We equip canteen and takeaway kitchens. Our customers want one cook to mind several stir-fry batches at once.
We need a countertop automatic stir-fry cooking machine: it heats a wok and stirs the food by itself.

1. Batch: up to 2 kg of food.
2. Supply: single-phase 220 V, 50 Hz, on a 32 A circuit. The sites have no gas or flue. Heating power is 5,000 W, with the wok set anywhere from 80 to 260 °C.
3. It stirs without pause at up to 40 rpm and scrapes the wok where the food lies, so that nothing burns on.
4. The wok lifts out by hand, with no fastening to undo. It must not turn with the stirrer, even when a crust jams it.
5. The stirring gear clears the wok for loading and serving. The cook needs at most one hand and 50 N for this, and it stays up by itself. Stirring stops when it leaves the wok.
6. The stirrer comes off for washing without tools.
7. Space: 550 mm wide, 650 mm deep and 500 mm high while cooking, without the cord. A shelf hangs 800 mm above the counter.
8. Mass: at most 22 kg.
9. Commercial kitchen use, with steam, grease and splashes: IP23.
10. Power has an off position and eight steps that a cook can set with wet hands. Time and temperature are displayed.
11. Volume: 500 a year.

The maker is a commercial kitchen equipment firm with sheet-metal, welding, machining, finishing and assembly shops. Its regular suppliers cover castings, forgings, mouldings, spinnings, extrusions, rubber, springs, plating, electronics and catalogue parts.

# The design

## What the batch and a jam ask for

Two kilograms of food weigh 20 N. If all of it drags at 150 mm radius with a friction of 1, it takes 3 N m. The floor scraper adds about 0.3 N m (13.5 N × 0.2 × 0.126 m). I rate the drive at 4 N m and let it peak at 8 N m.

The peak sizes the structure. A crust under the middle of the floor blade, at 72 mm radius, puts 8 / 0.072 = 111 N on it. A crust nearer the centre pushes harder: at the blade's inner end, 8 / 0.014 = 571 N would put about 630 MPa on the plunger and overload the spindle's lower bearing. The blade must also be made to reach past the centre, where the push has no limit and no strengthening is enough. So it must give way before plunger, stirrup, spindle or bearings are overloaded; then it is to be tested.

The mains current is 5,000 / 220 = 23 A, which fits the 32 A circuit.

## Stirring a wok that must lift out

| Choice | Taken | Alternative, and why it loses |
|---|---|---|
| Heat | Induction coil under a glass bowl | A flat hot plate touches a round wok at one spot |
| Stirring | Blades from above | A shaft up through the wok's floor needs a seal in the wok and a hole in the glass |
| Support | Shaft between two posts | One column with bushes 80 mm apart and 0.12 mm of play lets the side blade, 220 mm below, move 0.33 mm by roll alone; bushes 354 mm apart allow 0.07 mm. With that blade sprung, wear decides: a jam's 111 N, 272 mm below the shaft, puts 377 N on each of the close bushes and 85 N on each of the wide ones |
| Lifting | Hand lever with notches | A powered lift adds a second drive for a load that one hand can take |
| Holding the wok | Two studs in open forks | Friction on the seat holds only 2.5 N m |

The wok is a 235 mm radius sphere, 120 mm deep, and holds about 8.6 L. Wok, food and scraper spring press on the seat with 55 N. At a friction of 0.2 that holds 0.2 × 55 / cos 44° × 0.164 = 2.5 N m, less than the rated torque. So a 6 mm stud under each handle drops into an 8 mm slot on the seat ring. Lifting the wok 12 mm frees both.

## Two blades for one bowl

The side blade is set 0.8 mm off the wall and sweeps radii 122 to 159 mm. The floor blade sweeps 14 to 126 mm, so the paths overlap. A spring presses the floor blade down, and it can move 8 mm in and 4 mm out.

At 8 N m on one blade:

- Long arm, 10 mm: 57 N × 196 mm / 98 mm³ = 114 MPa.
- Plunger, 9.94 mm: 111 N × 126 mm / 96 mm³ = 145 MPa at the outer bush. Its guide screw's hole is the weakest section: about 8.1 N m / 39 mm³ = 208 MPa, close to the 230 MPa yield of cold 304. At 200 °C that yield falls below 150 MPa, so a hot jam can bend plunger and stirrup. Both need a thicker section or a stronger steel before a jam at full heat is tested on them.
- Stirrup, 6 mm wire: 111 N × 80 mm over two sides gives 105 MPa of shear, equal to 182 MPa in tension. With 5 mm wire it would be 314 MPa, over the 230 MPa yield.

## Drive and spindle

A 24 V, 50 W motor at 3,000 rpm with a 75:1 worm gives 40 rpm. Rated output is 4 N m × 4.19 rad/s = 17 W. The current limit holds a steady jam to about 8 N m; the motor's momentum can add to that at the first blow, which is to be tested.

The gearbox should not carry side loads, so a 15 mm spindle runs in two 6002 bearings 18 mm apart. In the jam the lower one sees about 111 × (221 + 18) / 18 = 1,470 N, against a static rating near 2,850 N. The spindle sees 111 N × 221 mm / 331 mm³ = 74 MPa there.

## Swinging the head clear

The hinge lies 415 mm above the counter and 208 mm behind the wok's centre. The head swings 75° over five notches. Raised, the lowest blade passes about 150 mm above the wok's rim, and the highest reaches 713 mm.

Head and stirrer weigh an estimated 4.3 kg. Even if all of that sat 208 mm from the hinge, the grip would need 42 N × 208 / 214 = 41 N.

The latch nose slides 11 mm out of its notch and clears the boss by 1 mm. The cook should take the head's weight before drawing the grip; otherwise the notch pinches the nose. A magnet on the shaft and a sensor in the left hub hold the motor relay in only while the head is down.

The power key, the off step and the breaker stop the stirrer too, but a cook whose hand is caught by the blades needs something to hit. A latching stop button with a 40 mm head therefore sits on the front, between slider and display. It opens the feed of both the motor relay and the coil's driver. The fans run on, and after the button is released only the power key starts the machine again.

## Heat, air and splashes

The coil lies 7 mm below the wok, behind 4 mm of glass-ceramic. Two thermal cut-outs in series guard it. Two 120 mm fans draw air through the floor, and the louvres open downward. The power slider carries a magnet past sensors behind the front wall, so the wall needs no slot.

## Pieces and processes at 500 a year

Laser and brake suit this volume. The round shells, the coil former, the gaskets and the two extruded profiles earn their own tools.

| Pieces | Material | Process | What it asks of the shape |
|---|---|---|---|
| Cabinet, posts, head | 304 sheet, mostly 0.76 to 1.52 mm | Laser or punch, brake, TIG | Straight folds, corners that close for welding |
| Floor panel | 5052-H32, 1.52 mm | Laser, brake | About 1.6 kg lighter than the same gauge in stainless |
| Wok | DC01, 1.52 mm | Spun, blued after stud welding | Round |
| Seat ring | 304, 1.21 mm | Spun | Round |
| Coil former | PPS-GF40 | Moulded | Drafted windows and rim |
| Cross shaft | 304 tube, 30 × 2 mm | Sawn, drilled, ground | Constant section |
| Boss, spindle | 304 | Turned, milled | Round, with cross features |
| Hubs, spindle housing | 6061-T6 | Turned, milled | Bearing seats bored from one end |
| Stirrer arms | 304 bar and wire | Sawn, turned, bent, welded | Stem bore reamed after welding |
| Blades | PTFE | Milled from sheet | Slots for heat growth |
| Scale bar, heat sink | 6063-T6 | Extruded | Constant section |

Gearmotor, bearings, seal, fans, power supply, glass, windings, feet, grip, ball knob and stop button are bought.

## Leads that cross the hinge

The motor lead runs down from the open left end of the cross shaft through the left post, so none of it shows. Cabinet leads reach the floor at its left edge. With the feet screwed out and the cord loose in its gland, the floor therefore opens beside the cabinet like a book and can be serviced while wired.

## Order of assembly

1. Weld the cabinet, with the seat ring centred from the post holes.
2. Clamp glass and coil from below; fit the controls and seat the wok.
3. Build the head and clamp it on the cross shaft; add posts, boss, lever and stirrer, and bolt this gantry to the deck.
4. Fit the rear panel, wire the open floor and close it.
5. Set the side blade where the wok runs closest.

## Check against the brief

| Need | Verdict |
|---|---|
| 2 kg batch | To be tested: the wok holds 8.6 L, of which 2.7 L lies below the upper end of the side blade's edge |
| 5,000 W, 80 to 260 °C | To be tested on the first coil; 260 °C is missed by estimate. Under a wok at 260 °C the coil may reach an estimated 165 °C, and the cut-outs between its bands open at 150 °C, so they may trip early. A stronger coil fan, with a 24 V supply large enough to feed it beside a jammed motor, must keep it well below that; the air it has to move is to be worked out. The PTFE blades bear 260 °C at most, so the infrared sensor must also keep the wok from overshooting |
| 40 rpm | Met |
| Scraping | Missed in a 28 mm circle at the centre and beyond 126 mm radius. The floor blade scrapes from 14 to 126 mm radius; beyond that, to 159 mm, the side blade passes 0.8 mm off the wall, and burning-on there is to be tested. The floor blade must reach past the centre and the side blade be sprung onto the wall; the loads of both are to be worked out |
| Wok lifts out, does not turn | Lifts out: met. Does not turn: not shown. A crust under the middle of the floor blade puts up to about 109 N on a stud, 24 MPa in bending, which it bears; but the wok can rock above about 3.5 N m, so its rim must first be held down. Nearer the centre, to be tested |
| Gear lifts with 50 N, stays up | Stays up: met. Lifting takes 41 N at most, but drawing the latch adds an estimated 15 to 40 N along the lever, to be tested. Missed if the head's weight is left on the latch: an estimated 40 to 100 N. A counterbalance spring must carry most of that weight, yet not lift the head once the stirrer is off |
| Stops when raised | To be tested: estimated 5.7 mT down and 1.5 mT at the first notch, for a 3 mT switch |
| Stirrer off without tools | Met: one thumb screw |
| 550 × 650 × 500 mm | Met: 481 × 580 × 455 mm over handles, boss, controls and gland |
| 800 mm shelf | Met: 713 mm |
| 22 kg | Open: about 19.5 kg by estimate as drawn, which leaves 2.5 kg for the parts still to come; to be weighed with them |
| IP23 | To be tested. The hood slides on over the shaft, and its slots would leave 22 × 31 mm open behind the shaft on each side; plates welded to the head's chassis cover them |
| Off and eight steps, display | Met: 15.5 mm steps, two rows of digits |
| 500 a year | The chosen processes suit about ten a week; the hours of welding and assembly for each machine are to be worked out |

These weak spots remain:

- A jam on the floor blade alone above about 3.5 N m can rock the wok against the blades. Hot oil may splash, so the lowered head must also hold down the wok's rim, and free it on rising; whether the latch bears this is to be tested.
- The pan sensor lags by minutes. The controller must catch a dry wok from the coil's load, and nobody should leave one on full power. A cook with several batches will, so an infrared sensor under the glass must cut the power before oil catches fire; its response is to be tested.
- The sprung scraper leaves its sleeve for deep cleaning only after a screw is undone with a key.
- Creep of the hot coil former, and the deck's stiffness under a hard pull on the latched lever, are still to be tested.

The model that follows still lacks the stronger coil fan with its supply, the longer floor blade, the sprung side blade, the counterbalance spring, the hold-down for the wok, the infrared sensor and a stirring gear that bears every jam. They all hold up its release.

design.py (build123d, millimetres) builds the pieces and their assembly, and ends with product, the parts list, where each made piece names the folder of its shop programs. Its other words: bodies: what moves as one, the first standing still; joins: how the copies of a body hold; joints: a tree, each at 0 in the pose drawn; after: joints that move first; holds_by: the pair that keeps a setting, or hand, or load; stops: copies that meet at the end of a range; followers: pushed along until they touch; springs: their two ends; cables: drawn only; order: each copy with the way it comes from, and how far; show: about six seconds of the product at work; carries: the load of its use; yearly: how many are made in a year; spec: the ratings, loads, sizes and flows of such a product; drives: what moves each axis; tools: tool points with their payload. Part 1 of 4:

FILE: design.py
"""Countertop induction stir-fry robot: a loose wok on a 5 kW coil, stirred from a head that swings up on a latched lever."""

from math import acos, asin, atan2, cos, degrees, hypot, radians, sin, sqrt, tan

from build123d import *


def polar(radius, angle, centre=(0, 0)):
    return centre[0] + radius * cos(radians(angle)), centre[1] + radius * sin(radians(angle))


def corners(dx, dy, centre=(0, 0)):
    return [(centre[0] + i * dx / 2, centre[1] + j * dy / 2) for i in (-1, 1) for j in (-1, 1)]


EDGE = 0.5  # lead-in on turned ends and bores


def barrel(d, start, end, edge=EDGE):
    return [(d / 2 - edge, start), (d / 2, start + edge), (d / 2, end - edge), (d / 2 - edge, end)]


def bore(d, start, end, edge=EDGE):
    return [(d / 2 + edge, start), (d / 2, start + edge), (d / 2, end - edge), (d / 2 + edge, end)]


# ---------------------------------------------------------------- sizes

# Stock sheet by gauge, inside bend radii, holes
GA22, GA20, GA18, GA16, GA14, GA12, GA10, PLATE = 0.76, 0.91, 1.21, 1.52, 1.9, 2.66, 3.42, 4.76
THIN_BEND, THICK_BEND = 1, 2
CLEAR = {3: 3.4, 4: 4.5, 5: 5.5, 6: 6.6, 10: 11}
PITCH = {3: 0.5, 4: 0.7, 5: 0.8, 6: 1, 10: 1.5}
CLINCH_HOLE, STANDOFF_HOLE = 5.4, 4.2
M3_TAP = 7.5  # depth of blind M3 threads
PRESS, SLIP = 0.02, 0.03  # reamed holes are this much under size to grip a dowel, and over size to take one by hand
DOG_D, DOG_L, DOG_THREAD, DOG_HOLE = 2.5, 2, 6, 2.55  # set screw ISO 4028 M4 x 8, and the hole that its point enters
PCB, POWER_PCB = 1.6, 2

# Deck and cabinet; the wok's centre is the origin
DECK_W, DECK_D, DECK_Z, DECK_LIP, DECK_FRONT, DECK_HOLE = 435, 550, 180, 17, -247, 350
MID_Y, UNDER_DECK = DECK_FRONT + DECK_D / 2, DECK_Z - GA20
CABINET_W, CABINET_D, CABINET_Z = 413, 528, 33
FRONT_Y, REAR_Y, FLOOR_Z = MID_Y - CABINET_D / 2, MID_Y + CABINET_D / 2, CABINET_Z + GA22
SIDE_L, SIDE_H, SIDE_RETURN, SIDE_SILL = CABINET_D - 2 * GA22, UNDER_DECK - FLOOR_Z, 16, 26  # returns
WALL_W, WALL_SILL = CABINET_W - 2 * (THIN_BEND + GA22), 10
LOUVRE, LOUVRE_PITCH, LOUVRE_Z = (44, 10, 5), (50, 15), 56  # they open downward and shed splashes
SIDE_LOUVRES, REAR_LOUVRES = ((0, LOUVRE_Z - FLOOR_Z), (4, 4)), ((-35, LOUVRE_Z), (6, 6))  # middle of the lowest row, columns and rows
REAR_SCREWS = corners(396, 90, (0, 103))
FLOOR_SCREWS = [(x, MID_Y + y) for x in (-190, 190) for y in (-190, 0, 190)]
FLOOR_W, FLOOR_D, FLOOR_TONGUE, FLOOR_WING, FLOOR_LIP = 406, 507, 358, 460, 12
FOOT_TRACK, FOOT_BASE, FOOT_D, FOOT_NECK, FOOT_SOLE = 388, 486, 46, 15, 3.5
FEET = corners(FOOT_TRACK, FOOT_BASE, (0, MID_Y))
FOOT_PLATE = (21, SIDE_L - 2 * GA22 - FOOT_BASE)  # reaches the side's end return
LEDGE_W, LEDGE_D, LEDGE_H, LEDGE_Y = 400, 30, 22, 286
CHANNEL_W, CHANNEL_H = 72, 25

# Wok, seat ring and heater, all curved about one centre
BOWL_Z, WOK_R, WOK_RIM_Z = 365, 235, 250
WOK_IN = WOK_R - GA16
WOK_RIM = degrees(acos((BOWL_Z - WOK_RIM_Z) / WOK_R))
HANDLE_D, HANDLE_SPAN, HANDLE_BEND, HANDLE_REACH, HANDLE_SLOPE = 7, 70, 22, 48, 56.5
HANDLE_FLAT, RIVET_D, RIVET_PITCH, RIVET_GRIP = 28, 4, 16, 4.6
HANDLE_ANGLES = (0, 180)
HANDLE_TWIST = degrees(asin(HANDLE_SPAN / 2 / (WOK_R + HANDLE_D / 2)))
RING_R, RING_H = 191, 17
RING_HOLE_R = sqrt(WOK_R**2 - (BOWL_Z - DECK_Z - RING_H) ** 2)
WOK_STUD_D, WOK_STUD_L, WOK_STUD_ARC = 6, 10, 48  # a stud under each handle keys the wok to the seat ring; degrees from the bottom
SEAT_FORK_W, SEAT_FORK_TOP, SEAT_FORK_FLARE, SEAT_FORK_CORNER = 32, 12, 7, 2
SEAT_FORK_R, SEAT_FORK_SLOT = WOK_R + 2, WOK_STUD_D + 2  # clear of wok and stud, so that the wok rests on the ring alone
SEAT_FORK_FOOT = (BOWL_Z - DECK_Z - RING_H - (SEAT_FORK_R + GA12) * cos(radians(WOK_STUD_ARC))) / sin(radians(WOK_STUD_ARC))
GASKET_ID, GASKET_OD, GASKET_T = 331, 343, 3
SEAL_GAP, CUSHION_GAP = 2.25, 1.8  # what the springs leave of a gasket over the glass, and under it on the former's narrow rim
GLASS_R, GLASS_T, GLASS_D = WOK_R + 1.5, 4, 344
GLASS_TOP = DECK_Z + RING_H - GA18 - SEAL_GAP
COIL_R, LITZ, MICA_T = GLASS_R + GLASS_T + 1.5, 5, 1
TURN_ARC = degrees(LITZ / (COIL_R + LITZ / 2))
INNER_BAND, OUTER_BAND = (9, 6), (20, 8)  # degrees from the bottom to the first turn, and turns
FORMER_R, FORMER_T, FORMER_RIM_R, FORMER_FLANGE_R, FORMER_FLANGE_Z = COIL_R + LITZ, 3, 168.5, 173, 171
FORMER_BACK, FORMER_TOP, FORMER_EYE = FORMER_R + FORMER_T, GLASS_TOP - GLASS_T - CUSHION_GAP, 12
LUG_R, LUG_W, LUG_ANGLES, LUG_SPRING, FORMER_SPRING = 183, 18, (45, 135, 225, 315), 14, (1.2, 9, 5, 20.5)
FERRITES, FERRITE_W, FERRITE_T, FERRITE_ARC = 12, 15, 5, (8.5, 32.5)
WINDOW_FROM, WINDOW_TO, SPOKE_W, AIR_HOLE_R = 88, 130, 19, 58
LEAD_HOLE_R, LEAD_ANGLE = 33, 135  # the winding's inner end drops just inside its first turn, the outer end through a window
SENSOR_ARC, CUTOUT_ANGLES, THERMISTOR_ANGLE = 18, (165, 195), 255  # between the two bands, where the wok is hottest

# Posts, hubs and cross shaft
AXIS_Y, AXIS_Z = 208, 415
POST_X, POST_T, POST_TOP_R, POST_BASE = 201, 16, 40, 160
POST_H, POST_GAP = AXIS_Z - DECK_Z - GA10, POST_T - 2 * GA20
POST_LEAN = degrees(atan2(POST_BASE / 2, POST_H) - asin(POST_TOP_R / hypot(POST_BASE / 2, POST_H)))
STUDS_X, STUDS_Y, TONGUE = 160, 232, (64, 64)
STUD_PITCH, POST_BACKING = (24, 40), (44, 64)
POST_STUDS = corners(*STUD_PITCH, (STUDS_X, STUDS_Y))
DUCT_X, DUCT_Y, DUCT_W, DUCT_L, DUCT_NOTCH = 209, 168, 10, 20, (26, 30, 5)  # the leads' way out of the left post
SHAFT_D, SHAFT_WALL, SHAFT_LEFT, SHAFT_RIGHT = 30, 2, -192, 246
SHAFT_SLOT_X, SHAFT_SLOT = 5, (28, 11)
HUB_D, HUB_L, HUB_SPIGOT, HUB_ROOM, HUB_SEAT, HUB_LIP = 62, 39, 59, 44, 23, 2
HUB_END, HUB_PCD, HUB_TAP = HUB_L + POST_T - GA20, 51, 10
HUB_NOTCH, SWITCH_R, SWITCH_D, SWITCH_L = (20, 13), 25.3, 5, 17
BUSH_D, BUSH_L, BUSH_FLANGE, BUSH_PLAY, WIPER_CORD = 34, 18, (40, 2), 0.12, 2.4
CAP_D, CAP_SCREWS, BOSS_SCREWS = HUB_D, (45, 135, 225, 315), (0, 90, 270)
DOWEL_D, DOWEL_L, HUB_DOWELS = 4, 12, (0, 180)  # they clock the boss, and so the head's down stop, to the right post
BOSS_DOWELS = [a + CAP_SCREWS[0] for a in HUB_DOWELS]
MAGNET_RING_D, MAGNET_RING_T, MAGNET_R, HEAD_MAGNET = 42, 6, 17.8, (4, 3)
MAGNET_LEAD = 12  # degrees past the head sensor: 5.7 mT with the head down, 1.5 mT at the first notch; set when the ring is glued in
HUB_OUTSIDE = [(HUB_D / 2 - EDGE, 0), (HUB_D / 2, EDGE), (HUB_D / 2, HUB_L), (HUB_SPIGOT / 2, HUB_L), (HUB_SPIGOT / 2, HUB_END - EDGE), (HUB_SPIGOT / 2 - EDGE, HUB_END)]
HUB_INSIDE = [(SHAFT_D / 2 + 0.8, 0), (SHAFT_D / 2 + 0.3, EDGE), (SHAFT_D / 2 + 0.3, HUB_LIP), (BUSH_D / 2, HUB_LIP), (BUSH_D / 2, HUB_SEAT - EDGE), (BUSH_D / 2 + EDGE, HUB_SEAT), (HUB_ROOM / 2, HUB_SEAT), (HUB_ROOM / 2, HUB_END)]
BUSH_OUTSIDE = [(BUSH_D / 2 - EDGE, 0), (BUSH_D / 2 + 0.04, 1), (BUSH_D / 2 + 0.04, BUSH_L), (BUSH_FLANGE[0] / 2, BUSH_L), (BUSH_FLANGE[0] / 2, BUSH_L + BUSH_FLANGE[1])]
BUSH_INSIDE = bore(SHAFT_D + BUSH_PLAY, 0, BUSH_L + BUSH_FLANGE[1])
SHAFT_PLUG_R = SHAFT_D / 2 - SHAFT_WALL - 0.12
MAGNET_RING_OUTSIDE = [(SHAFT_PLUG_R - EDGE, -8), (SHAFT_PLUG_R, -7), (SHAFT_PLUG_R, 0), (MAGNET_RING_D / 2, 0), (MAGNET_RING_D / 2, MAGNET_RING_T)]
MAGNET_RING_INSIDE = [(10, -8), (9, -7), (9, MAGNET_RING_T - 2), (11, MAGNET_RING_T)]

# Lever boss and latch; angles run from the rear over the top, distances from the axis along the lever
BOSS_D, BOSS_L, BOSS_END, BOSS_SINK, BOSS_SINK_D = 65, 37, 7, 5.5, 8
LEVER_X, LEVER_ANGLE, TILT, NOTCHES, NOTCH_D = 235, 197, 75, 5, 18
NOTCH_ANGLES = [LEVER_ANGLE - k * TILT / (NOTCHES - 1) for k in range(NOTCHES)]
COLLAR_D, COLLAR_X, THRUST_T = 43, 218, 1
COLLAR_L = SHAFT_RIGHT - COLLAR_X
STOP_R, STOP_ANGLE, STOP_D, STOP_DEPTH = 18.5, 240, 6, 4.5
ROD_D, ROD_FROM, ROD_TO, ROD_THREAD = 10, -21, 305, 17
ROD_SEAT, ROD_LOCK_R = ROD_D + SLIP, (COLLAR_D + SHAFT_D) / 4  # the rod lies in both walls of collar and shaft, and a set screw enters its tail
NOSE_FROM, NOSE_L, LATCH_PULL, LATCH_PIN_AT, PIN_D, PIN_SLOT = 22.5, 10, 11, 200, 3, 3.3
ROD_HOLE, LATCH_SLOT = ROD_D + 0.1, LATCH_PULL + PIN_D + 0.04
NOSE_OUTSIDE, NOSE_INSIDE = barrel(NOTCH_D - 0.4, 0, NOSE_L), bore(ROD_HOLE, 0, NOSE_L, 0.3)
COLLAR_OUTSIDE, COLLAR_INSIDE = barrel(COLLAR_D, 0, COLLAR_L), bore(SHAFT_D + 0.05, 0, COLLAR_L)
TUBE_W, TUBE_WALL, TUBE_R, TUBE_TO = 12.7, 1.2, 1.5, 260
GRIP_D, GRIP_L, GRIP_FLANGE, BALL_D, BALL_AT, BALL_FLAT = 27, 92, 34, 27, 300, 11
LATCH_SPRING, LATCH_SPRING_AT = (1.1, 15, 7, 40), TUBE_TO + 2  # wire, outside, active coils, free length
LATCH_SPRING_L = BALL_AT - BALL_FLAT - LATCH_SPRING_AT
BOSS_OUTSIDE = [(BOSS_D / 2 - EDGE, 0), (BOSS_D / 2, EDGE), (BOSS_D / 2, BOSS_L - 1), (BOSS_D / 2 - 1, BOSS_L)]
BOSS_INSIDE = [(HUB_ROOM / 2 + EDGE, 0), (HUB_ROOM / 2, EDGE), (HUB_ROOM / 2, BOSS_L - BOSS_END), (0, BOSS_L - BOSS_END), (0, BOSS_L)]
THRUST_PLUG_OUTSIDE = [(SHAFT_PLUG_R - EDGE, -5), (SHAFT_PLUG_R, -4), (SHAFT_PLUG_R, 0), (SHAFT_D / 2, 0), (SHAFT_D / 2, THRUST_T - 0.4)]

# Head
HEAD_W, HEAD_Z, HEAD_TOP, HEAD_NOSE_Y, HEAD_BEVEL_Y, HEAD_REAR_Y, HEAD_NOSE_W = 85, 352, 448, -45, -16, 245, 35
HEAD_H, BED_Z = HEAD_TOP - HEAD_Z, HEAD_Z + GA16
CHASSIS_W, CHASSIS_SIDE, HOOD_SCREWS_Y, HOOD_SCREW_Z = 83, 26, (100, 165), 14
SLOT_COVER_X, SLOT_COVER_H = 40.4, 40  # just inside the hood's sides
CLAMP_X, CLAMP_T, CLAMP_FRONT, CLAMP_REAR, CLAMP_TOP, CLAMP_SLIT = 31, 12, -24, 32, 22, 4
CLAMP_FOOT, CLAMP_SCREWS, CLAMP_TAP, PINCH_AT, PINCH_TAP = BED_Z - AXIS_Z, (-14, 22), 12, 23.5, 16
# Spindle and housing; heights run up from the chassis
HOUSING_D, HOUSING_H, HOUSING_PILOT, MOTOR_PCD, MOTOR_SCREWS = 56, 48, 34, 46, (45, 135, 225, 315)
SPINDLE_D, BEARING_D, BEARING_W, BEARINGS_AT = 15, 32, 9, (6.5, 24.5)  # 6002
HOUSING_BORE, SEAL_D, SEAL_W, SEAL_AT = BEARING_D + 0.02, 26, 7, -2.5  # H7: the outer rings slide in by hand
CIRCLIP_AT, CIRCLIP_GROOVE = BEARINGS_AT[1] + BEARING_W + 0.1, (33.7, 1.3)  # DIN 472 for 32
SPINDLE_FROM, SPINDLE_TO, SHIELD_AT, DRIVE_PIN_AT, DRIVE_PIN_D, THUMB_AT = -31.5, 43, -7, -11, 5, -22.5
OUTPUT_D, OUTPUT_DEPTH, COUPLING_AT, COUPLING_PIN_D = 10, 14, 39, 4
COUPLING_BORE, COUPLING_SLOT, COUPLING_FLOOR = OUTPUT_D + 0.2, COUPLING_PIN_D + 0.1, COUPLING_AT - 3
GEARBOX, GEARBOX_FRONT, MOTOR_D, MOTOR_L, MOTOR_X = (58, 82, 34), -26, 45, 88, 14
MOTOR_END, PLUG_SIZE = GEARBOX_FRONT + GEARBOX[1] + MOTOR_L, (12, 9, 14)
HOUSING_OUTSIDE = [(HOUSING_PILOT / 2 - EDGE, SEAL_AT), (HOUSING_PILOT / 2, SEAL_AT + EDGE), (HOUSING_PILOT / 2, 0), (HOUSING_D / 2, 0), (HOUSING_D / 2, HOUSING_H - EDGE), (HOUSING_D / 2 - EDGE, HOUSING_H)]
HOUSING_INSIDE = [(SEAL_D / 2 + EDGE, SEAL_AT), (SEAL_D / 2, SEAL_AT + 1), (SEAL_D / 2, SEAL_AT + SEAL_W), (11.5, SEAL_AT + SEAL_W), (11.5, BEARINGS_AT[0] - 0.5), (14, BEARINGS_AT[0] - 0.5), (14, BEARINGS_AT[0]),
                  (HOUSING_BORE / 2, BEARINGS_AT[0]), (HOUSING_BORE / 2, HOUSING_H - EDGE), (HOUSING_BORE / 2 + EDGE, HOUSING_H)]
SPINDLE_NOSE_R = SPINDLE_D / 2 - 0.05
SPINDLE_OUTSIDE = [(SPINDLE_NOSE_R - 1, SPINDLE_FROM), (SPINDLE_NOSE_R, SPINDLE_FROM + 1.5), (SPINDLE_NOSE_R, SHIELD_AT - 1), (SPINDLE_D / 2, SHIELD_AT - 0.5), (SPINDLE_D / 2, BEARINGS_AT[0] + BEARING_W),
                   (9.5, BEARINGS_AT[0] + BEARING_W), (9.5, BEARINGS_AT[1]), (SPINDLE_D / 2, BEARINGS_AT[1]), (SPINDLE_D / 2, SPINDLE_TO - EDGE), (SPINDLE_D / 2 - EDGE, SPINDLE_TO)]
SPINDLE_GROOVE = (13, 6)  # takes the thumb screw's tip
SHIELD_OUTSIDE = [(15, 0), (17, 1.5), (17, 3.7)]
SHIELD_INSIDE = [(SPINDLE_D / 2 + 0.3, 0), (SPINDLE_D / 2 - 0.04, 0.4), (SPINDLE_D / 2 - 0.04, 2.2), (15.5, 2.2), (15.5, 3.7)]

# Stirrer; its arms lie in one upright plane, x from the spindle toward the short arm, y up from the counter
STIR_POSE, STEM_D, STEM_TOP, KNEE_Z, STEM_BORE = -22, 22, 346, 304, 26
THUMB_ANGLE, STEM_L, DRIVE_SLOT, DRIVE_SLOT_FLOOR = 90 - STIR_POSE, STEM_TOP - KNEE_Z, DRIVE_PIN_D + 0.1, BED_Z + DRIVE_PIN_AT - DRIVE_PIN_D / 2 - KNEE_Z
STEM_PILOT, STEM_INSIDE = 14.5, [(SPINDLE_D / 2, STEM_L - STEM_BORE), *bore(SPINDLE_D, 0, STEM_L)[2:]]
SHORT_ANGLE, SLEEVE_L, ARM_D, PLUNGER_TO = 30, 50, 10, 81
SLEEVE_SEAT, SLEEVE_PILOT, GUIDE, GUIDES_AT = 3, 10.6, (ARM_D, 12, 8), (11.5, 41.5)  # two PTFE-lined bushes guide the plunger
PLUNGER_FROM, SPRING_POCKET, SPRING_TO, SCRAPER_SPRING = GUIDES_AT[0], 7, 28.5, (0.8, 6.5, 15, 36)  # 13.5 N on the blade
ROLLER, ROLLER_AT, ROLLER_SEAT, SEAT_D, SHOULDER_L = (5, 7, 6), 33.5, 4.3, 8, 8  # the roller keeps the plunger from turning, and its screw comes out for washing
FLOAT_IN, FLOAT_OUT = 8, 4
FLOAT_SLOT, FLOAT_SLOT_AT = (FLOAT_IN + FLOAT_OUT + ROLLER[1] + 0.04, ROLLER[1] + 0.15), ROLLER_AT + (FLOAT_OUT - FLOAT_IN) / 2
SLEEVE_INSIDE = [(SLEEVE_PILOT / 2, SLEEVE_SEAT), (SLEEVE_PILOT / 2, GUIDES_AT[0]), (GUIDE[1] / 2, GUIDES_AT[0]), *bore(GUIDE[1], 0, SLEEVE_L)[2:]]
PLUNGER_OUTSIDE = barrel(ARM_D - 0.06, PLUNGER_FROM, PLUNGER_TO, 0.3)
FORK_W, FORK_BASE, SHORT_FORK_L, LONG_FORK_L, FORK_PIVOT, FORK_CORNER, FORK_TIP = 12, 6, 17, 20.5, 16, 1.5, 4
LONG_ANGLE, LONG_ROOT_Z, LONG_TO = 42, 339, 181
LONG_FROM = STEM_D / 2 / sin(radians(LONG_ANGLE))
PIVOT = polar(LONG_TO + FORK_PIVOT, 270 - LONG_ANGLE, (0, LONG_ROOT_Z))
PIVOT_R = hypot(PIVOT[0], BOWL_Z - PIVOT[1])
BLADE_T, BLADE_BEVEL, SIDE_BLADE_GAP = 4, 2.5, 0.8
SPACER, SPACER_HOLE, BLADE_GROWTH = (3.2, 6, BLADE_T), 6.1, 1  # the screws clamp steel spacers, and slots let the hot PTFE grow
SIDE_BLADE_SET = 3  # travel of the holders on the pivot screw, by which the side blade is set to the wok
HOLDER_BACK, HOLDER_FRONT, HOLDER_ARC, SIDE_BLADE_ARC = 8, 5, 5.7, 5.8
SIDE_SCREWS = [polar(PIVOT_R - 1, 270 + a, (0, PIVOT_R)) for a in (-3.8, 3.8)]
WIRE_D = 6
STIRRUP_AT, STIRRUP_SLOPE, STIRRUP_BAR, STIRRUP_BENDS, STIRRUP_LEGS = 93, 8, (23, 22.5), (6.5, 12), (16, 18)
STIRRUP_GAP, BLADE_GAP = WIRE_D + 0.2, BLADE_T + 2 * GA16 + 0.2  # the pivot screw draws the fork's thin prongs onto the holders
STIRRUP_MID = polar(STIRRUP_AT, 270 + SHORT_ANGLE, (0, KNEE_Z))
STIRRUP_IN, STIRRUP_OUT = (polar(radius, STIRRUP_SLOPE - 90, polar(s * bar, STIRRUP_SLOPE, STIRRUP_MID)) for s, radius, bar in zip((-1, 1), STIRRUP_BENDS, STIRRUP_BAR))  # centres of both bends
STIRRUP_LEG_X, CARRIER_TOP = STIRRUP_OUT[0] + STIRRUP_BENDS[1], STIRRUP_IN[1] - STIRRUP_BENDS[0] - WIRE_D / 2
CARRIER_X, CARRIER_BAR, CARRIER_STRIP, CARRIER_Z, CARRIER_FLANGE = (20, 83), 11, 13, (160, 216), 11
FLOOR_BLADE_X, FLOOR_BLADE_WAIST = (21, STIRRUP_LEG_X - WIRE_D / 2 - 0.2), (33, 182)
FLOOR_BLADE_EDGE, FLOOR_BLADE_TOE, BACKING_CLEAR = (14, 126), 14, 8  # the toe reaches into the side blade's path
FLOOR_BLADE_TOP, FLOOR_BLADE_BACK = CARRIER_TOP - GA14 - THICK_BEND - 0.3, WIRE_D / 2 - BLADE_T
FLOOR_BLADE_SCREWS = [(74, 194), (74, 166)]

# Front controls, placed by x and height on the front wall
DIAL_AT, DIAL_D, DIAL_MARKS, DIAL_STEP, TICK_W, TICK_DEPTH = (-91, 120), 51, 7, 45, 0.9, 0.3
DIAL_TICK, POT_LUG = (19.5, 24), (0, 11.5)
KNOB_D, KNOB_AT, KNOB_H, KNOB_RECESS, KNOB_BORE, KNOB_SCREW_AT, POINTER = 35, 1.7, 14, (21, 5.5), (6, 12), 9, (10, 15, 1.2, 0.4)
KNURL_FROM, KNURL_TEETH, KNURL_DEPTH = 6, 72, 0.3
KNOB_OUTSIDE = [(KNOB_D / 2, 0), (KNOB_D / 2, KNOB_H - 1), (KNOB_D / 2 - 1, KNOB_H)]
KNOB_INSIDE = [(KNOB_RECESS[0] / 2, 0), (KNOB_RECESS[0] / 2, KNOB_RECESS[1]), (KNOB_BORE[0] / 2, KNOB_RECESS[1]), (KNOB_BORE[0] / 2, KNOB_BORE[1]), (0, KNOB_BORE[1]), (0, KNOB_H)]
SCALE_AT, SCALE_H, SCALE_OUT, SCALE_FLANK, SCALE_NECK = (-91, 79.5), 22, 13, 8.5, (15, 4)
POWER_STEP, POWER_MARKS, SLIDER_W, SLIDER_PLAY, SLIDER_TOP, SLIDER_UNDER, SLIDER_FRONT = 15.5, 9, 17, 0.25, 14.5, 15.5, 2.5
SCOOP_R, SCOOP_IN, SCOOP_FLOOR = 8, 2.5, 11.5  # for finger and thumb, on both sides of the slider
SLIDER_TRAVEL = POWER_STEP * (POWER_MARKS - 1) / 2
SCALE_L = 2 * SLIDER_TRAVEL + SLIDER_W
STEPS_X = [k * POWER_STEP - SLIDER_TRAVEL for k in range(POWER_MARKS)]
SCALE_TICK, SCALE_SCREWS, SCALE_END_SCREW, CAP_SINK = (1.2, 0.9), (-3.5 * POWER_STEP, 3.5 * POWER_STEP), 7, 6.8
DETENT_OUT, DETENT_D, DIMPLE_D, SLIDER_BACK, SLIDER_MAGNET_Y, SLIDER_MAGNET = 6.4, 3, 1.8, 0.4, 11, (4, 2)
PANEL_AT, PANEL, PANEL_CORNER, PANEL_T, FILM_T = (89, 108), (77, 52), 3, 2, 0.2
DIGITS, LAMP_D, KEY_D, KEY_CAP_D = (36, 14.5), 3.2, 11, 7  # the film flexes between a key's cap and its hole
DIGIT_ROWS = [(0, 16), (0, -1.5)]
LAMPS = [(x, y) for x in (-23, 23) for _, y in DIGIT_ROWS]
KEYS = [(-27.5, -10.5), (-9, -17.5), (9, -17.5), (27.5, -10.5)]
ESTOP_AT, ESTOP_D, ESTOP_L, ESTOP_PLATE = (14, 115), 22, 40, (60, 1)  # between slider and panel, on a yellow plate

FAN, FAN_T, FAN_HOLES, FILTER_T, SINK_AT, COIL_FAN_AT = 120, 25, 105, 3, (40, 210), (0, 0)
GRILLE_RINGS, GRILLE_SLOT, GRILLE_SPOKE = (24, 33, 42, 51), 6.5, 5
SINK_H, SINK_BASE, SINK_RIB, FIN_T, FINS, FIN_PITCH, FAN_TAP = 30, 6, 9, 2, 9, 9.8, 8
SINK_TOP, INVERTER_LIFT, PAD_T, RIB_TAP = FLOOR_Z + FAN_T + SINK_H, 10, 1, 9.5
INVERTER, INVERTER_HOLES, DRIVER_HOLE = (260, 130), corners(FAN_HOLES, FAN_HOLES), 7
PILLARS, PILLAR_L, PILLAR_TAP = corners(246, 114), FAN_T + SINK_H + INVERTER_LIFT, 10
LINK_CHOKE_AT, LINK_CHOKE, LINK_CHOKE_PINS, LINK_CHOKE_DRILL = (-16, 40), (52, 22), 20.1, 2.8
MAINS_CHOKE_AT, MAINS_CHOKE, MAINS_CHOKE_PINS, MAINS_CHOKE_DRILL = (-80, 31), (42, 22), (17.78, 30.48), 2.4
IGBTS, BRIDGE, SINK_SENSOR = [(5, -2), (34, -2)], (-34, -2), (24, -50)
CONTROL_AT, CONTROL, CONTROL_HOLES, CONTROL_LIFT = (-110, -135), (130, 90), corners(120, 80), 10
DISPLAY, DISPLAY_HOLES, DISPLAY_LIFT = (94, 78), corners(84, 54), 8
SENSOR_BOARD, SENSOR_BOARD_Y, SENSOR_LIFT = (142, 30), 1, 3
SUPPLY_AT, SUPPLY, SUPPLY_HOLES = (-122, 50), (97, 129, 30), [(-14.5, -13.5), (18.5, -13.5)]
BLOCK_AT, BLOCK_SCREWS = (-135, 205), (-29, 29)
GLAND_AT, BREAKER_AT, GLAND_D, BREAKER_D = (-135, 66), (-135, 125), 25, 12
FLOOR_EARTHS, DECK_EARTH, REAR_EARTH = [(-110, 175), (-70, 215)], (-100, STUDS_Y), (-172, 112)
SADDLES, SADDLE, SADDLE_PEGS, SADDLE_PEG_D = {"signal": (-168, -52), "power": (-168, 145)}, (46, 20), (-15, 15), 4.8
SINK_EARTH, EARTH_TAP = (-FAN_HOLES / 2, -35), 9
# Sockets on the boards: place and number of pins. The cut-outs take the outer pins of the only five-way plug, which fits nowhere else, and the emergency stop the pins beside them
CONTROL_SOCKETS = {"supply": (-28, 37, 2), "motor": (-46, 37, 2), "head": (-10, 37, 3), "coil fan": (4, 37, 2), "sink fan": (18, 37, 2), "inverter": (40, 37, 6),
                   "knob": (-40, -37, 3), "slider": (-20, -37, 3), "display": (2, -37, 4), "pan": (24, -37, 2), "cut-outs": (40, -37, 5)}
POWER_SOCKETS = ("supply", "motor")
INVERTER_SOCKETS = {"control": (-30, -57, 6), "sink": (4, -57, 2)}
FEED_SOCKET, FUSE_AT, FUSE_CLIPS = (-119, -10), (-106, 30), (9.5, 17.1)
INVERTER_TERMINALS = {"live": (-121, 18), "neutral": (-99, -8), "coil a": (53, -14), "coil b": (54, 14)}
DISPLAY_SOCKET, SENSOR_SOCKET = (-22, -33, 4), (0, -9, 3)
IGBT_LEGS, IGBT_REACH, BRIDGE_LEGS, BRIDGE_REACH, LEG_DRILL = (-5.45, 0, 5.45), 19, (-12.5, -5, 2.5, 12.5), 15, 1.5
SOCKET_H, TERMINAL_W, TERMINAL_H, TERMINAL_PINS = 10, 13, 9, 4.43
XH_PITCH, VH_PITCH = 2.5, 3.96  # JST XH for signals, JST VH for the supply and the motor


# ---------------------------------------------------------------- sketches and features that several pieces use

ON_BASE = (Align.CENTER, Align.CENTER, Align.MIN)
UNDER_BASE = (Align.CENTER, Align.CENTER, Align.MAX)


def outline(points, plane=Plane.XY):
    with BuildSketch(plane) as sketch:
        with BuildLine():
            Polyline(*points, close=True)
        make_face()
    return sketch.sketch


def half_section(outside, inside=None):
    """The half section of a turned piece: both profiles as (radius, z), z rising."""
    return outline(outside + (inside or [(0, outside[0][1]), (0, outside[-1][1])])[::-1], Plane.XZ)


def arc_band(inner, outer, start, end, plane=Plane.XY, centre=(0, 0)):
    """What lies between two radii and two angles."""
    with BuildSketch(plane) as sketch:
        with BuildLine():
            for radius in (inner, outer):
                ThreePointArc(*(polar(radius, a, centre) for a in (start, (start + end) / 2, end)))
            for angle in (start, end):
                Line(polar(inner, angle, centre), polar(outer, angle, centre))
        make_face()
    return sketch.sketch


def flange(edge, outward, length, height, t, radius, face=(0, 0, 1), ears=0):
    """A flange folded square from the middle of an edge on the sheet's outer face; ears lengthen its leg to close a corner."""
    across = Plane(origin=edge, x_dir=outward, z_dir=Vector(outward).cross(Vector(face)))
    with BuildPart() as fold:
        extrude(arc_band(radius, radius + t, 0, 90, across, (0, -radius - t)), amount=length / 2, both=True)
        extrude(outline([(radius, -height), (radius + t, -height), (radius + t, -radius - t), (radius, -radius - t)], across), amount=length / 2 + ears, both=True)
    return fold.part


def lid(width, depth, height, t):
    """A top with four lips whose corners close for welding."""
    inset = THIN_BEND + t
    with BuildPart() as top:
        Box(width - 2 * inset, depth - 2 * inset, t, align=UNDER_BASE)
        for s in (-1, 1):
            add(flange((0, s * (depth / 2 - inset), 0), (0, s, 0), width - 2 * inset, height, t, THIN_BEND, ears=inset))
            add(flange((s * (width / 2 - inset), 0, 0), (s, 0, 0), depth - 2 * inset, height, t, THIN_BEND, ears=THIN_BEND - 0.2))
    return top.part


def drilled(d, depth, at=(0, 0, 0), into=(0, 0, -1), tapped=False):
    """A blind hole with the drill's point; a thread is drilled three pitches deeper at its core size."""
    core, end = (d - PITCH[d], depth + 3 * PITCH[d]) if tapped else (d, depth)
    step = [(d / 2, depth), (core / 2, depth)] if tapped else []
    with BuildPart() as hole:
        revolve(outline([(0, 0), (d / 2, 0), *step, (core / 2, end), (0, end + 0.3 * core)], Plane.XZ), Axis.Z)
    return Plane(origin=at, z_dir=into).location * hole.part


def louvre_places(foot, count):
    (x, y), (across, up) = foot, LOUVRE_PITCH
    return [(x + across * (i - (count[0] - 1) / 2), y + up * j) for j in range(count[1]) for i in range(count[0])]


def louvred(sheet, field):
    """Hoods pressed out of a wall, each cut along its lower edge."""
    length, width, height = LOUVRE
    with BuildPart() as hood:
        extrude(outline([(-width / 2, 0), (width / 2, 0), (-width / 2, height)], Plane.YZ), amount=length / 2, both=True)
        extrude(outline([(-length / 2, 0), (length / 2, 0), (length / 2 - height, height), (height - length / 2, height)], Plane.XZ), amount=width, both=True, mode=Mode.INTERSECT)
    with BuildPart() as wall:
        add(sheet)
        for z, mode in ((0, Mode.ADD), (-GA22, Mode.SUBTRACT)):
            with Locations([(x, y, z) for x, y in louvre_places(*field)]):
                add(hood.part, mode=mode)
    return wall.part


# ---------------------------------------------------------------- cabinet


def make_deck():
    with BuildPart() as deck:
        add(lid(DECK_W, DECK_D, DECK_LIP, GA20))
        with BuildSketch(Plane.XY.shift_origin((0, -MID_Y, 0))):
            Circle(DECK_HOLE / 2)
            with Locations([(s * x, y) for s in (-1, 1) for x, y in POST_STUDS]):
                Circle(CLEAR[6] / 2)
            with Locations((-DUCT_X, DUCT_Y)):
                SlotOverall(DUCT_L, DUCT_W, rotation=90)
        extrude(amount=-GA20, mode=Mode.SUBTRACT)
    return deck.part


def make_rear_ledge():
    with BuildPart() as ledge:
        add(lid(LEDGE_W, LEDGE_D, LEDGE_H, GA22))
    return ledge.part


def make_side_panel(louvres=True):
    inset = THIN_BEND + GA22
    with BuildPart() as side:
        with BuildSketch():
            with Locations((0, (SIDE_H + inset) / 2)):
                Rectangle(SIDE_L - 2 * inset, SIDE_H - inset)
            with Locations([(s * (DUCT_Y - MID_Y), SIDE_H) for s in (-1, 1)]):  # behind the deck's lip
                RectangleRounded(*DUCT_NOTCH, mode=Mode.SUBTRACT)
        extrude(amount=-GA22)
        add(flange((0, inset, 0), (0, -1, 0), SIDE_L - 2 * inset, SIDE_SILL, GA22, THIN_BEND))
        for s in (-1, 1):
            add(flange((s * (SIDE_L / 2 - inset), (SIDE_H + inset) / 2, 0), (s, 0, 0), SIDE_H - inset, SIDE_RETURN, GA22, THIN_BEND))
        for places, d in ((FEET, CLEAR[10]), (FLOOR_SCREWS, CLEAR[4])):
            with Locations([(y - MID_Y, 0, x - CABINET_W / 2) for x, y in places if x > 0]):
                Cylinder(d / 2, 4, rotation=(90, 0, 0), mode=Mode.SUBTRACT)
        with Locations([(s * SIDE_L / 2, z - FLOOR_Z, x - CABINET_W / 2) for s in (-1, 1) for x, z in REAR_SCREWS if x > 0]):
            Cylinder(CLEAR[4] / 2, 4, rotation=(0, 90, 0), mode=Mode.SUBTRACT)
    return louvred(side.part, SIDE_LOUVRES) if louvres else side.part


def wall():
    """The blank front or rear wall, with heights from the counter."""
    foot = CABINET_Z + THIN_BEND + GA22
    with BuildPart() as blank:
        with Locations((0, (foot + UNDER_DECK) / 2)):
            Box(WALL_W, UNDER_DECK - foot, GA22, align=UNDER_BASE)
        add(flange((0, foot, 0), (0, -1, 0), WALL_W, WALL_SILL, GA22, THIN_BEND))
    return blank.part


def panel_openings(more=0.0):
    with BuildSketch() as openings:
        with Locations(DIGIT_ROWS):
            Rectangle(DIGITS[0] + more, DIGITS[1] + more)
        with Locations(LAMPS):
            Circle((LAMP_D + more) / 2)
        with Locations(KEYS):
            Circle((KEY_D + more) / 2)
    return openings.sketch


def make_front_panel():
    with BuildPart() as front:
        add(wall())
        with BuildSketch():
            with Locations(PANEL_AT):
                add(panel_openings(0.6))
            with Locations(DIAL_AT):
                Circle(5.1)
                with Locations(POT_LUG):
                    Circle(1.5)
            with Locations(ESTOP_AT):
                Circle(ESTOP_D / 2 + 0.2)
            with Locations([(SCALE_AT[0] + x, SCALE_AT[1]) for x in SCALE_SCREWS]):
                Circle(CLEAR[3] / 2)
        extrude(amount=-GA22, mode=Mode.SUBTRACT)
    return front.part


def make_rear_panel(louvres=True):
    with BuildPart() as rear:
        add(wall())
        with BuildSketch():
            with Locations(REAR_SCREWS):
                Circle(CLEAR[4] / 2)
            for (x, z), d in ((GLAND_AT, GLAND_D), (BREAKER_AT, BREAKER_D)):
                with Locations((-x, z)):
                    Circle(d / 2 + 0.2)
        extrude(amount=-GA22, mode=Mode.SUBTRACT)
    return louvred(rear.part, REAR_LOUVRES) if louvres else rear.part


def fan_grille():
    with BuildSketch() as grille:
        for radius in GRILLE_RINGS:
            gap = degrees(asin((GRILLE_SPOKE + GRILLE_SLOT) / 2 / radius))
            for quarter in range(0, 360, 90):
                SlotArc(Edge.make_circle(radius, start_angle=quarter + gap, end_angle=quarter + 90 - gap), GRILLE_SLOT)
        with Locations(corners(FAN_HOLES, FAN_HOLES)):
            Circle(CLEAR[4] / 2)
    return grille.sketch


def make_floor_panel():
    half = FLOOR_D / 2 - THICK_BEND - GA16
    with BuildPart() as floor:
        with BuildSketch():
            with Locations((0, MID_Y)):
                Rectangle(FLOOR_TONGUE, 2 * half)
                RectangleRounded(FLOOR_W, FLOOR_WING, 4)
            with Locations(SINK_AT, COIL_FAN_AT):
                add(fan_grille(), mode=Mode.SUBTRACT)
            for centre, places, d in (((0, 0), FLOOR_SCREWS, CLEAR[4]), (CONTROL_AT, CONTROL_HOLES, STANDOFF_HOLE), (SUPPLY_AT, SUPPLY_HOLES, CLEAR[3]),
                                      (BLOCK_AT, [(x, 0) for x in BLOCK_SCREWS], CLEAR[4]), ((0, 0), FLOOR_EARTHS, 5), (SINK_AT, PILLARS, CLEAR[3]),
                                      *((at, [(0, y) for y in SADDLE_PEGS], SADDLE_PEG_D) for at in SADDLES.values())):
                with Locations(centre), Locations(places):
                    Circle(d / 2, mode=Mode.SUBTRACT)
        extrude(amount=GA16)
        for s in (-1, 1):
            add(flange((0, MID_Y + s * half, 0), (0, s, 0), FLOOR_TONGUE, FLOOR_LIP, GA16, THICK_BEND, face=(0, 0, -1)))
    return floor.part


def make_cross_channel():
    length, half = CABINET_W - 2 * GA22, CHANNEL_W / 2 - THICK_BEND - GA18
    with BuildPart() as channel:
        Box(length, 2 * half, GA18, align=UNDER_BASE)
        for s in (-1, 1):
            add(flange((0, s * half, 0), (0, s, 0), length, CHANNEL_H, GA18, THICK_BEND))
        with Locations([(s * x, y - STUDS_Y) for s in (-1, 1) for x, y in POST_STUDS]):
            Hole(CLEAR[6] / 2)
    return channel.part


def make_foot_plate():
    with BuildPart() as plate:
        with BuildSketch():
            RectangleRounded(*FOOT_PLATE, 2)
            Circle(CLEAR[10] / 2, mode=Mode.SUBTRACT)
        extrude(amount=GA14)
    return plate.part


def make_foot():
    r = FOOT_D / 2
    with BuildPart() as foot:
        revolve(half_section([(r - 1.5, FOOT_SOLE), (r, 4), (r, 7), (11, 20), (FOOT_NECK / 2, 21), (FOOT_NECK / 2, FLOOR_Z), (5, FLOOR_Z), (5, FLOOR_Z + 20)]), Axis.Z)
    return foot.part


def make_foot_sole():
    r = FOOT_D / 2 - 1.5
    with BuildPart() as sole:
        revolve(half_section([(r - 1.5, 0), (r, 1), (r, FOOT_SOLE)]), Axis.Z)
    return sole.part


def make_seat_ring():
    """Lies on its flat top."""
    crest = RING_R - RING_H
    with BuildPart() as ring:
        with BuildSketch(Plane.XZ):
            add(arc_band(RING_H - GA18, RING_H, -90, 0, centre=(crest, RING_H - GA18)))
            with Locations((RING_HOLE_R, 0)):
                Rectangle(crest - RING_HOLE_R, GA18, align=(Align.MIN, Align.MAX))
        revolve(axis=Axis.Z)
    return ring.part


def make_seat_fork():
    """A plate about a wok stud's axis: the slot's flanks take the stirrer's torque, and its floor keeps the wok level."""
    half, mouth = SEAT_FORK_SLOT / 2, SEAT_FORK_SLOT / 2 + SEAT_FORK_FLARE
    throat = SEAT_FORK_TOP - SEAT_FORK_FLARE
    with BuildPart() as fork:
        with BuildSketch() as plate:
            with Locations((0, -SEAT_FORK_FOOT)):
                Rectangle(SEAT_FORK_W, SEAT_FORK_FOOT + SEAT_FORK_TOP, align=(Align.CENTER, Align.MIN))
            add(outline([(half, 0), (half, throat), (mouth, SEAT_FORK_TOP), (-mouth, SEAT_FORK_TOP), (-half, throat), (-half, 0)]), mode=Mode.SUBTRACT)
            Circle(half, mode=Mode.SUBTRACT)
            fillet(plate.vertices().filter_by_position(Axis.Y, throat / 2, SEAT_FORK_TOP + 1), SEAT_FORK_CORNER)
        extrude(amount=GA12)
    return fork.part


# ---------------------------------------------------------------- wok


def make_wok():
    with BuildPart() as wok:
        revolve(arc_band(WOK_IN, WOK_R, -90, WOK_RIM - 90, Plane.XZ, (0, WOK_IN)), Axis.Z)
        with Locations([Pos(0, 0, WOK_IN - BOWL_Z) * place for place in RIVET_PLACES]):
            Cylinder(RIVET_D / 2 + 0.1, 12, mode=Mode.SUBTRACT)
    return wok.part


def make_wok_handle():
    half, thick, wide = HANDLE_SPAN / 2, 0.4 * HANDLE_D, 1.96 * HANDLE_D
    round_from = HANDLE_FLAT / 2 + 1.2 * HANDLE_D
    with BuildPart() as handle:
        with BuildLine() as loop:
            FilletPolyline((round_from, -half), (HANDLE_REACH, -half), (HANDLE_REACH, half), (round_from, half), radius=HANDLE_BEND)
        with BuildSketch(Plane((round_from, -half, 0), z_dir=(1, 0, 0))):
            Circle(HANDLE_D / 2)
        sweep(path=loop.line)
        for s in (-1, 1):
            leg = Pos(0, s * half) * Rot(-s * HANDLE_TWIST, 0, 0)
            with BuildSketch(Plane(leg * Plane.YZ.offset(HANDLE_FLAT / 2).location)) as flat:
                with Locations((0, (thick - HANDLE_D) / 2)):
                    Rectangle(wide, thick)
            with BuildSketch(Plane(leg * Plane.YZ.offset(round_from).location)):
                Circle(HANDLE_D / 2)
            loft()
            extrude(flat.sketch, amount=HANDLE_FLAT, dir=(-1, 0, 0))
            with Locations([leg * Pos(k * RIVET_PITCH / 2, 0) for k in (-1, 1)]):
                Cylinder(RIVET_D / 2 + 0.1, 12, mode=Mode.SUBTRACT)
    return handle.part




def on_bowl(radius, z):
    """The point of a sphere about the bowl's centre at a height above the counter."""
    return sqrt(radius**2 - (BOWL_Z - z) ** 2), z - BOWL_Z


def make_gasket():
    with BuildPart() as gasket:
        Cylinder(GASKET_OD / 2, GASKET_T, align=ON_BASE)
        Hole(GASKET_ID / 2)
    return gasket.part


def make_glass_bowl():
    top, under = on_bowl(GLASS_R, GLASS_TOP), on_bowl(GLASS_R + GLASS_T, GLASS_TOP - GLASS_T)
    with BuildPart() as glass:
        with BuildSketch(Plane.XZ):
            with BuildLine():
                RadiusArc((0, -GLASS_R), top, -GLASS_R)
                Polyline(top, (GLASS_D / 2, top[1]), (GLASS_D / 2, under[1]), under)
                RadiusArc(under, (0, -GLASS_R - GLASS_T), GLASS_R + GLASS_T)
                Line((0, -GLASS_R - GLASS_T), (0, -GLASS_R))
            make_face()
        revolve(axis=Axis.Z)
    return glass.part


def make_mica_shield():
    with BuildPart() as shield:
        revolve(arc_band(COIL_R - MICA_T, COIL_R, -87, -56, Plane.XZ), Axis.Z)
        with Locations(THERMISTOR * Pos(0, 0, -COIL_R)):
            Cylinder(7, 10, mode=Mode.SUBTRACT)
    return shield.part


def make_coil_band(start, turns):
    step, nick = TURN_ARC, LITZ / 4
    side = lambda radius, way: [polar(radius + way * deep, start - 90 + step * (k + part)) for k in range(turns) for part, deep in ((0, nick), (0.25, 0), (0.75, 0))] + [polar(radius + way * nick, start - 90 + step * turns)]
    with BuildPart() as band:
        revolve(outline(side(COIL_R + 0.01, 1) + side(FORMER_R, -1)[::-1], Plane.XZ), Axis.Z)
    return band.part

def former_face():
    """The former's upper face from the flange's inner edge outward, over the drafted rim."""
    flange_z, top, draft = FORMER_FLANGE_Z - BOWL_Z, FORMER_TOP - BOWL_Z, 0.35
    inner, outer = FORMER_RIM_R - FORMER_T / 2, FORMER_RIM_R + FORMER_T / 2
    return [on_bowl(FORMER_R, FORMER_FLANGE_Z), (inner - draft, flange_z), (inner, top), (outer, top), (outer + draft, flange_z), (FORMER_FLANGE_R, flange_z)]


def former_lugs():
    with BuildSketch(Plane.XY.offset(FORMER_FLANGE_Z - FORMER_T - BOWL_Z)) as lugs:
        with PolarLocations(LUG_R, len(LUG_ANGLES), LUG_ANGLES[0]):
            SlotCenterPoint((-LUG_W / 2, 0), (0, 0), LUG_W)
            Circle(3.25, mode=Mode.SUBTRACT)
    return lugs.sketch


def former_openings():
    """Windows and holes for the cooling air, and holes for the leads of coil and cut-outs, all drafted from below."""
    half = lambda x: x * tan(radians(180 / FERRITES)) - SPOKE_W / 2
    with BuildPart() as openings:
        with BuildSketch(Plane.XY.offset(-FORMER_BACK)) as windows:
            with PolarLocations(0, FERRITES, 180 / FERRITES):
                add(outline([(WINDOW_FROM, -half(WINDOW_FROM)), (WINDOW_TO, -half(WINDOW_TO)), (WINDOW_TO, half(WINDOW_TO)), (WINDOW_FROM, half(WINDOW_FROM))]))
            fillet(windows.vertices(), 4)
        extrude(amount=45, taper=1.5)
        for radius, count, first in ((AIR_HOLE_R, FERRITES, 180 / FERRITES), (LEAD_HOLE_R, 1, LEAD_ANGLE)):
            with Locations((0, 0, -FORMER_BACK)), PolarLocations(radius, count, first):
                Cone(5.5, 5, 20, rotation=(0, 0, 90), align=ON_BASE)
        with Locations([(*polar(FORMER_R * sin(radians(SENSOR_ARC)), a), -FORMER_BACK) for a in CUTOUT_ANGLES]):
            Cone(3, 2.5, 20, align=ON_BASE)
    return openings.part


def make_coil_former():
    face, under = former_face(), on_bowl(FORMER_BACK, FORMER_FLANGE_Z - FORMER_T)
    with BuildPart() as former:
        with BuildSketch(Plane.XZ):
            with BuildLine():
                RadiusArc((0, -FORMER_R), face[0], -FORMER_R)
                Polyline(*face, (FORMER_FLANGE_R, under[1]), under)
                RadiusArc(under, (0, -FORMER_BACK), FORMER_BACK)
                Line((0, -FORMER_BACK), (0, -FORMER_R))
            make_face()
        revolve(axis=Axis.Z)
        extrude(former_lugs(), amount=FORMER_T)
        add(former_openings(), mode=Mode.SUBTRACT)
        Hole(FORMER_EYE / 2)  # drilled where the sprue stood; it drains the former
        with Locations(THERMISTOR * Pos(0, 0, -FORMER_R)):
            Cylinder(FORMER_EYE / 2, 4 * FORMER_T, mode=Mode.SUBTRACT)
    return former.part


def make_ferrite():
    with BuildPart() as bar:
        extrude(arc_band(FORMER_BACK, FORMER_BACK + FERRITE_T, FERRITE_ARC[0] - 90, FERRITE_ARC[1] - 90, Plane.XZ), amount=FERRITE_W / 2, both=True)
    return bar.part


def make_thermal_cutout():
    with BuildPart() as cutout:
        extrude(arc_band(FORMER_R - 3.6, FORMER_R - 0.02, -92.3, -87.7, Plane.YZ), amount=3.5, both=True)
    return cutout.part


def make_pan_thermistor():
    seat, top = 0.2 - FORMER_R, -GLASS_R - GLASS_T
    with BuildPart() as sensor:
        revolve(half_section([(3, seat - 12), (FORMER_EYE / 2, seat - 6), (FORMER_EYE / 2, seat), (7.5, seat), (7.5, seat + 1.5), (5, top - 1), (5, top)]), Axis.Z)
    return sensor.part


# ---------------------------------------------------------------- posts and cross shaft


def post_outline():
    shoulder = polar(POST_TOP_R, POST_LEAN)
    with BuildSketch() as side:
        with BuildLine():
            ThreePointArc(shoulder, (0, POST_TOP_R), (-shoulder[0], shoulder[1]))
            Polyline(shoulder, (POST_BASE / 2, -POST_H), (-POST_BASE / 2, -POST_H), (-shoulder[0], shoulder[1]))
        make_face()
    return side.sketch


def post_skin(hole, screws=()):
    with BuildPart() as skin:
        extrude(post_outline(), amount=GA20, dir=(0, 0, 1))
        Hole(hole / 2)
        for angle in screws:
            with Locations(polar(HUB_PCD / 2, angle)):
                Hole(CLEAR[4] / 2)
    return skin.part


def make_inner_post_skin():
    return post_skin(HUB_SPIGOT + 0.3)


def make_left_post_skin():
    return post_skin(MAGNET_RING_D + 1, CAP_SCREWS)


def make_right_post_skin(dowels=True):
    with BuildPart() as skin:
        add(post_skin(SHAFT_D + 1, BOSS_SCREWS))
        if dowels:
            with Locations([polar(HUB_PCD / 2, a) for a in BOSS_DOWELS]):
                Hole((DOWEL_D + SLIP) / 2)
    return skin.part


def make_post_rim():
    inner = POST_TOP_R - GA20
    leg = (POST_H + inner * sin(radians(POST_LEAN))) / cos(radians(POST_LEAN))
    with BuildPart() as rim:
        with BuildSketch():
            add(arc_band(inner, POST_TOP_R, POST_LEAN, 180 - POST_LEAN))
            with Locations(Rot(0, 0, POST_LEAN) * Pos(inner, 0)):
                Rectangle(GA20, leg, align=(Align.MIN, Align.MAX))
            with Locations(Rot(0, 0, -POST_LEAN) * Pos(-inner, 0)):
                Rectangle(GA20, leg, align=(Align.MAX, Align.MAX))
        extrude(amount=POST_GAP, dir=(0, 0, 1))
    return rim.part


def make_post_foot():
    with BuildPart() as foot:
        with BuildSketch() as plan:
            with Locations((POST_X + POST_T / 2, AXIS_Y)):
                Rectangle(POST_T, POST_BASE)
            with Locations((POST_X - TONGUE[0] / 2, STUDS_Y)):
                Rectangle(*TONGUE)
            fillet(plan.vertices().filter_by_position(Axis.X, 0, POST_X).filter_by_position(Axis.Y, STUDS_Y - TONGUE[1] / 2, STUDS_Y + TONGUE[1] / 2), 5)
            with Locations(POST_STUDS):
                Circle(3, mode=Mode.SUBTRACT)
            with Locations((DUCT_X, DUCT_Y)):
                SlotOverall(DUCT_L, DUCT_W, rotation=90, mode=Mode.SUBTRACT)
        extrude(amount=GA10)
    return foot.part


def make_post_backing():
    with BuildPart() as backing:
        with BuildSketch():
            RectangleRounded(*POST_BACKING, 3)
            with Locations(corners(*STUD_PITCH)):
                Circle(CLEAR[6] / 2, mode=Mode.SUBTRACT)
        extrude(amount=GA10)
    return backing.part


def make_grommet():
    with BuildPart() as grommet:
        for more, height in ((0.4, GA20 + GA10 + 1), (3, -1.2)):
            with BuildSketch():
                SlotOverall(DUCT_L + more, DUCT_W + more, rotation=90)
                SlotOverall(DUCT_L - 2, DUCT_W - 2, rotation=90, mode=Mode.SUBTRACT)
            extrude(amount=height)
    return grommet.part


def make_hub():
    with BuildPart() as hub:
        revolve(half_section(HUB_OUTSIDE, HUB_INSIDE), Axis.Z)
        with Locations((0, -HUB_PCD / 2, HUB_END)):  # lets the leads into the post
            Box(HUB_NOTCH[0], 20, HUB_NOTCH[1], align=UNDER_BASE, mode=Mode.SUBTRACT)
        add(drilled(SWITCH_D, SWITCH_L, (0, -SWITCH_R, HUB_END - HUB_NOTCH[1])), mode=Mode.SUBTRACT)
        for angle in CAP_SCREWS:
            add(drilled(4, HUB_TAP, (*polar(HUB_PCD / 2, angle), HUB_END), tapped=True), mode=Mode.SUBTRACT)
        for angle in HUB_DOWELS:
            add(drilled(DOWEL_D - PRESS, DOWEL_L / 2 + 1, (*polar(HUB_PCD / 2, angle), HUB_END)), mode=Mode.SUBTRACT)
    return hub.part


def make_tilt_bush():
    with BuildPart() as bush:
        revolve(half_section(BUSH_OUTSIDE, BUSH_INSIDE), Axis.Z)
    return bush.part


def make_post_cap():
    with BuildPart() as cap:
        Cylinder(CAP_D / 2, PLATE, align=ON_BASE)
        with Locations([polar(HUB_PCD / 2, a) for a in CAP_SCREWS]):
            Hole(CLEAR[4] / 2)
    return cap.part


def make_cross_shaft():
    with BuildPart() as shaft:
        with BuildSketch(Plane.YZ.offset(SHAFT_LEFT)):
            Circle(SHAFT_D / 2)
            Circle(SHAFT_D / 2 - SHAFT_WALL, mode=Mode.SUBTRACT)
        extrude(amount=SHAFT_RIGHT - SHAFT_LEFT)
        with BuildSketch(Plane.XZ):  # lets the motor lead out inside the head
            with Locations((SHAFT_SLOT_X, 0)):
                SlotOverall(*SHAFT_SLOT)
        extrude(amount=SHAFT_D, mode=Mode.SUBTRACT)
        with Locations(Plane((LEVER_X, 0, 0), z_dir=(0, *polar(1, LEVER_ANGLE)))):
            Hole(ROD_SEAT / 2)
        with Locations([(s * CLAMP_X, 0, SHAFT_D / 2) for s in (-1, 1)]):  # they centre the head and clock it to the lever
            Hole(DOG_HOLE / 2, 2 * SHAFT_WALL)
    return shaft.part


def make_magnet_ring():
    with BuildPart() as ring:
        revolve(half_section(MAGNET_RING_OUTSIDE, MAGNET_RING_INSIDE), Axis.Z)
        with Locations((0, -MAGNET_R, MAGNET_RING_T)):
            Hole(HEAD_MAGNET[0] / 2 + 0.05, HEAD_MAGNET[1])
    return ring.part


def make_thrust_plug():
    with BuildPart() as plug:
        revolve(half_section(THRUST_PLUG_OUTSIDE), Axis.Z)
    return plug.part


def make_thrust_washer():
    with BuildPart() as washer:
        Cylinder(COLLAR_D / 2, THRUST_T, align=ON_BASE)
        Hole(SHAFT_D / 2 + 0.2)
    return washer.part


# ---------------------------------------------------------------- lever and latch


def make_lever_boss():
    with BuildPart() as boss:
        revolve(half_section(BOSS_OUTSIDE, BOSS_INSIDE), Axis.Z)
        with Locations([Plane((0, 0, LEVER_X - POST_X - POST_T), x_dir=(0, 0, 1), z_dir=(*polar(1, a), 0)).offset(HUB_ROOM / 2 - 3) for a in NOTCH_ANGLES]):
            Cylinder(NOTCH_D / 2, BOSS_D, align=ON_BASE, mode=Mode.SUBTRACT)
        with Locations([(*polar(HUB_PCD / 2, a), BOSS_L) for a in BOSS_SCREWS]):
            CounterBoreHole(CLEAR[4] / 2, BOSS_SINK_D / 2, BOSS_SINK)
        with Locations((*polar(STOP_R, STOP_ANGLE), BOSS_L)):
            Hole((STOP_D - PRESS) / 2, BOSS_END)
        with Locations((*polar(ROD_LOCK_R, LEVER_ANGLE - 180), BOSS_L)):  # lets the rod's set screw in
            Hole(CLEAR[4] / 2, BOSS_END)
        for angle in BOSS_DOWELS:
            add(drilled(DOWEL_D + SLIP, DOWEL_L / 2 + 1, (*polar(HUB_PCD / 2, angle), 0), (0, 0, 1)), mode=Mode.SUBTRACT)
    return boss.part


def stop_sector():
    """The collar's room for the stop pin: both flanks touch the pin at the ends of the swing."""
    first, side = STOP_ANGLE - LEVER_ANGLE, STOP_D / 2 + 0.02
    flank = lambda angle, way: [polar(way * side, angle + 90, polar(r, angle)) for r in (9, COLLAR_D / 2 + 6)]
    return [*flank(first, -1), polar(COLLAR_D / 2 + 9, first + TILT / 2), *flank(first + TILT, 1)[::-1]]


def make_lever_collar():
    """The lever leaves along +x."""
    with BuildPart() as collar:
        revolve(half_section(COLLAR_OUTSIDE, COLLAR_INSIDE), Axis.Z)
        with Locations(Plane.YZ.shift_origin((0, 0, LEVER_X - COLLAR_X))):
            Hole(ROD_SEAT / 2)
        with Locations((-ROD_LOCK_R, 0, COLLAR_L)):  # M4
            Hole(2, SHAFT_RIGHT - LEVER_X)
        extrude(outline(stop_sector(), Plane.XY.offset(COLLAR_L)), amount=STOP_DEPTH, dir=(0, 0, -1), mode=Mode.SUBTRACT)
    return collar.part


def make_lever_rod():
    with BuildPart() as rod:
        revolve(half_section(barrel(ROD_D, ROD_FROM, ROD_TO)), Axis.Z)
        with Locations(Plane.YZ.shift_origin((0, 0, LATCH_PIN_AT))):
            Hole(PIN_D / 2)
        with Locations(Plane.YZ.shift_origin((0, 0, -ROD_LOCK_R))):
            Hole(DOG_HOLE / 2)
    return rod.part
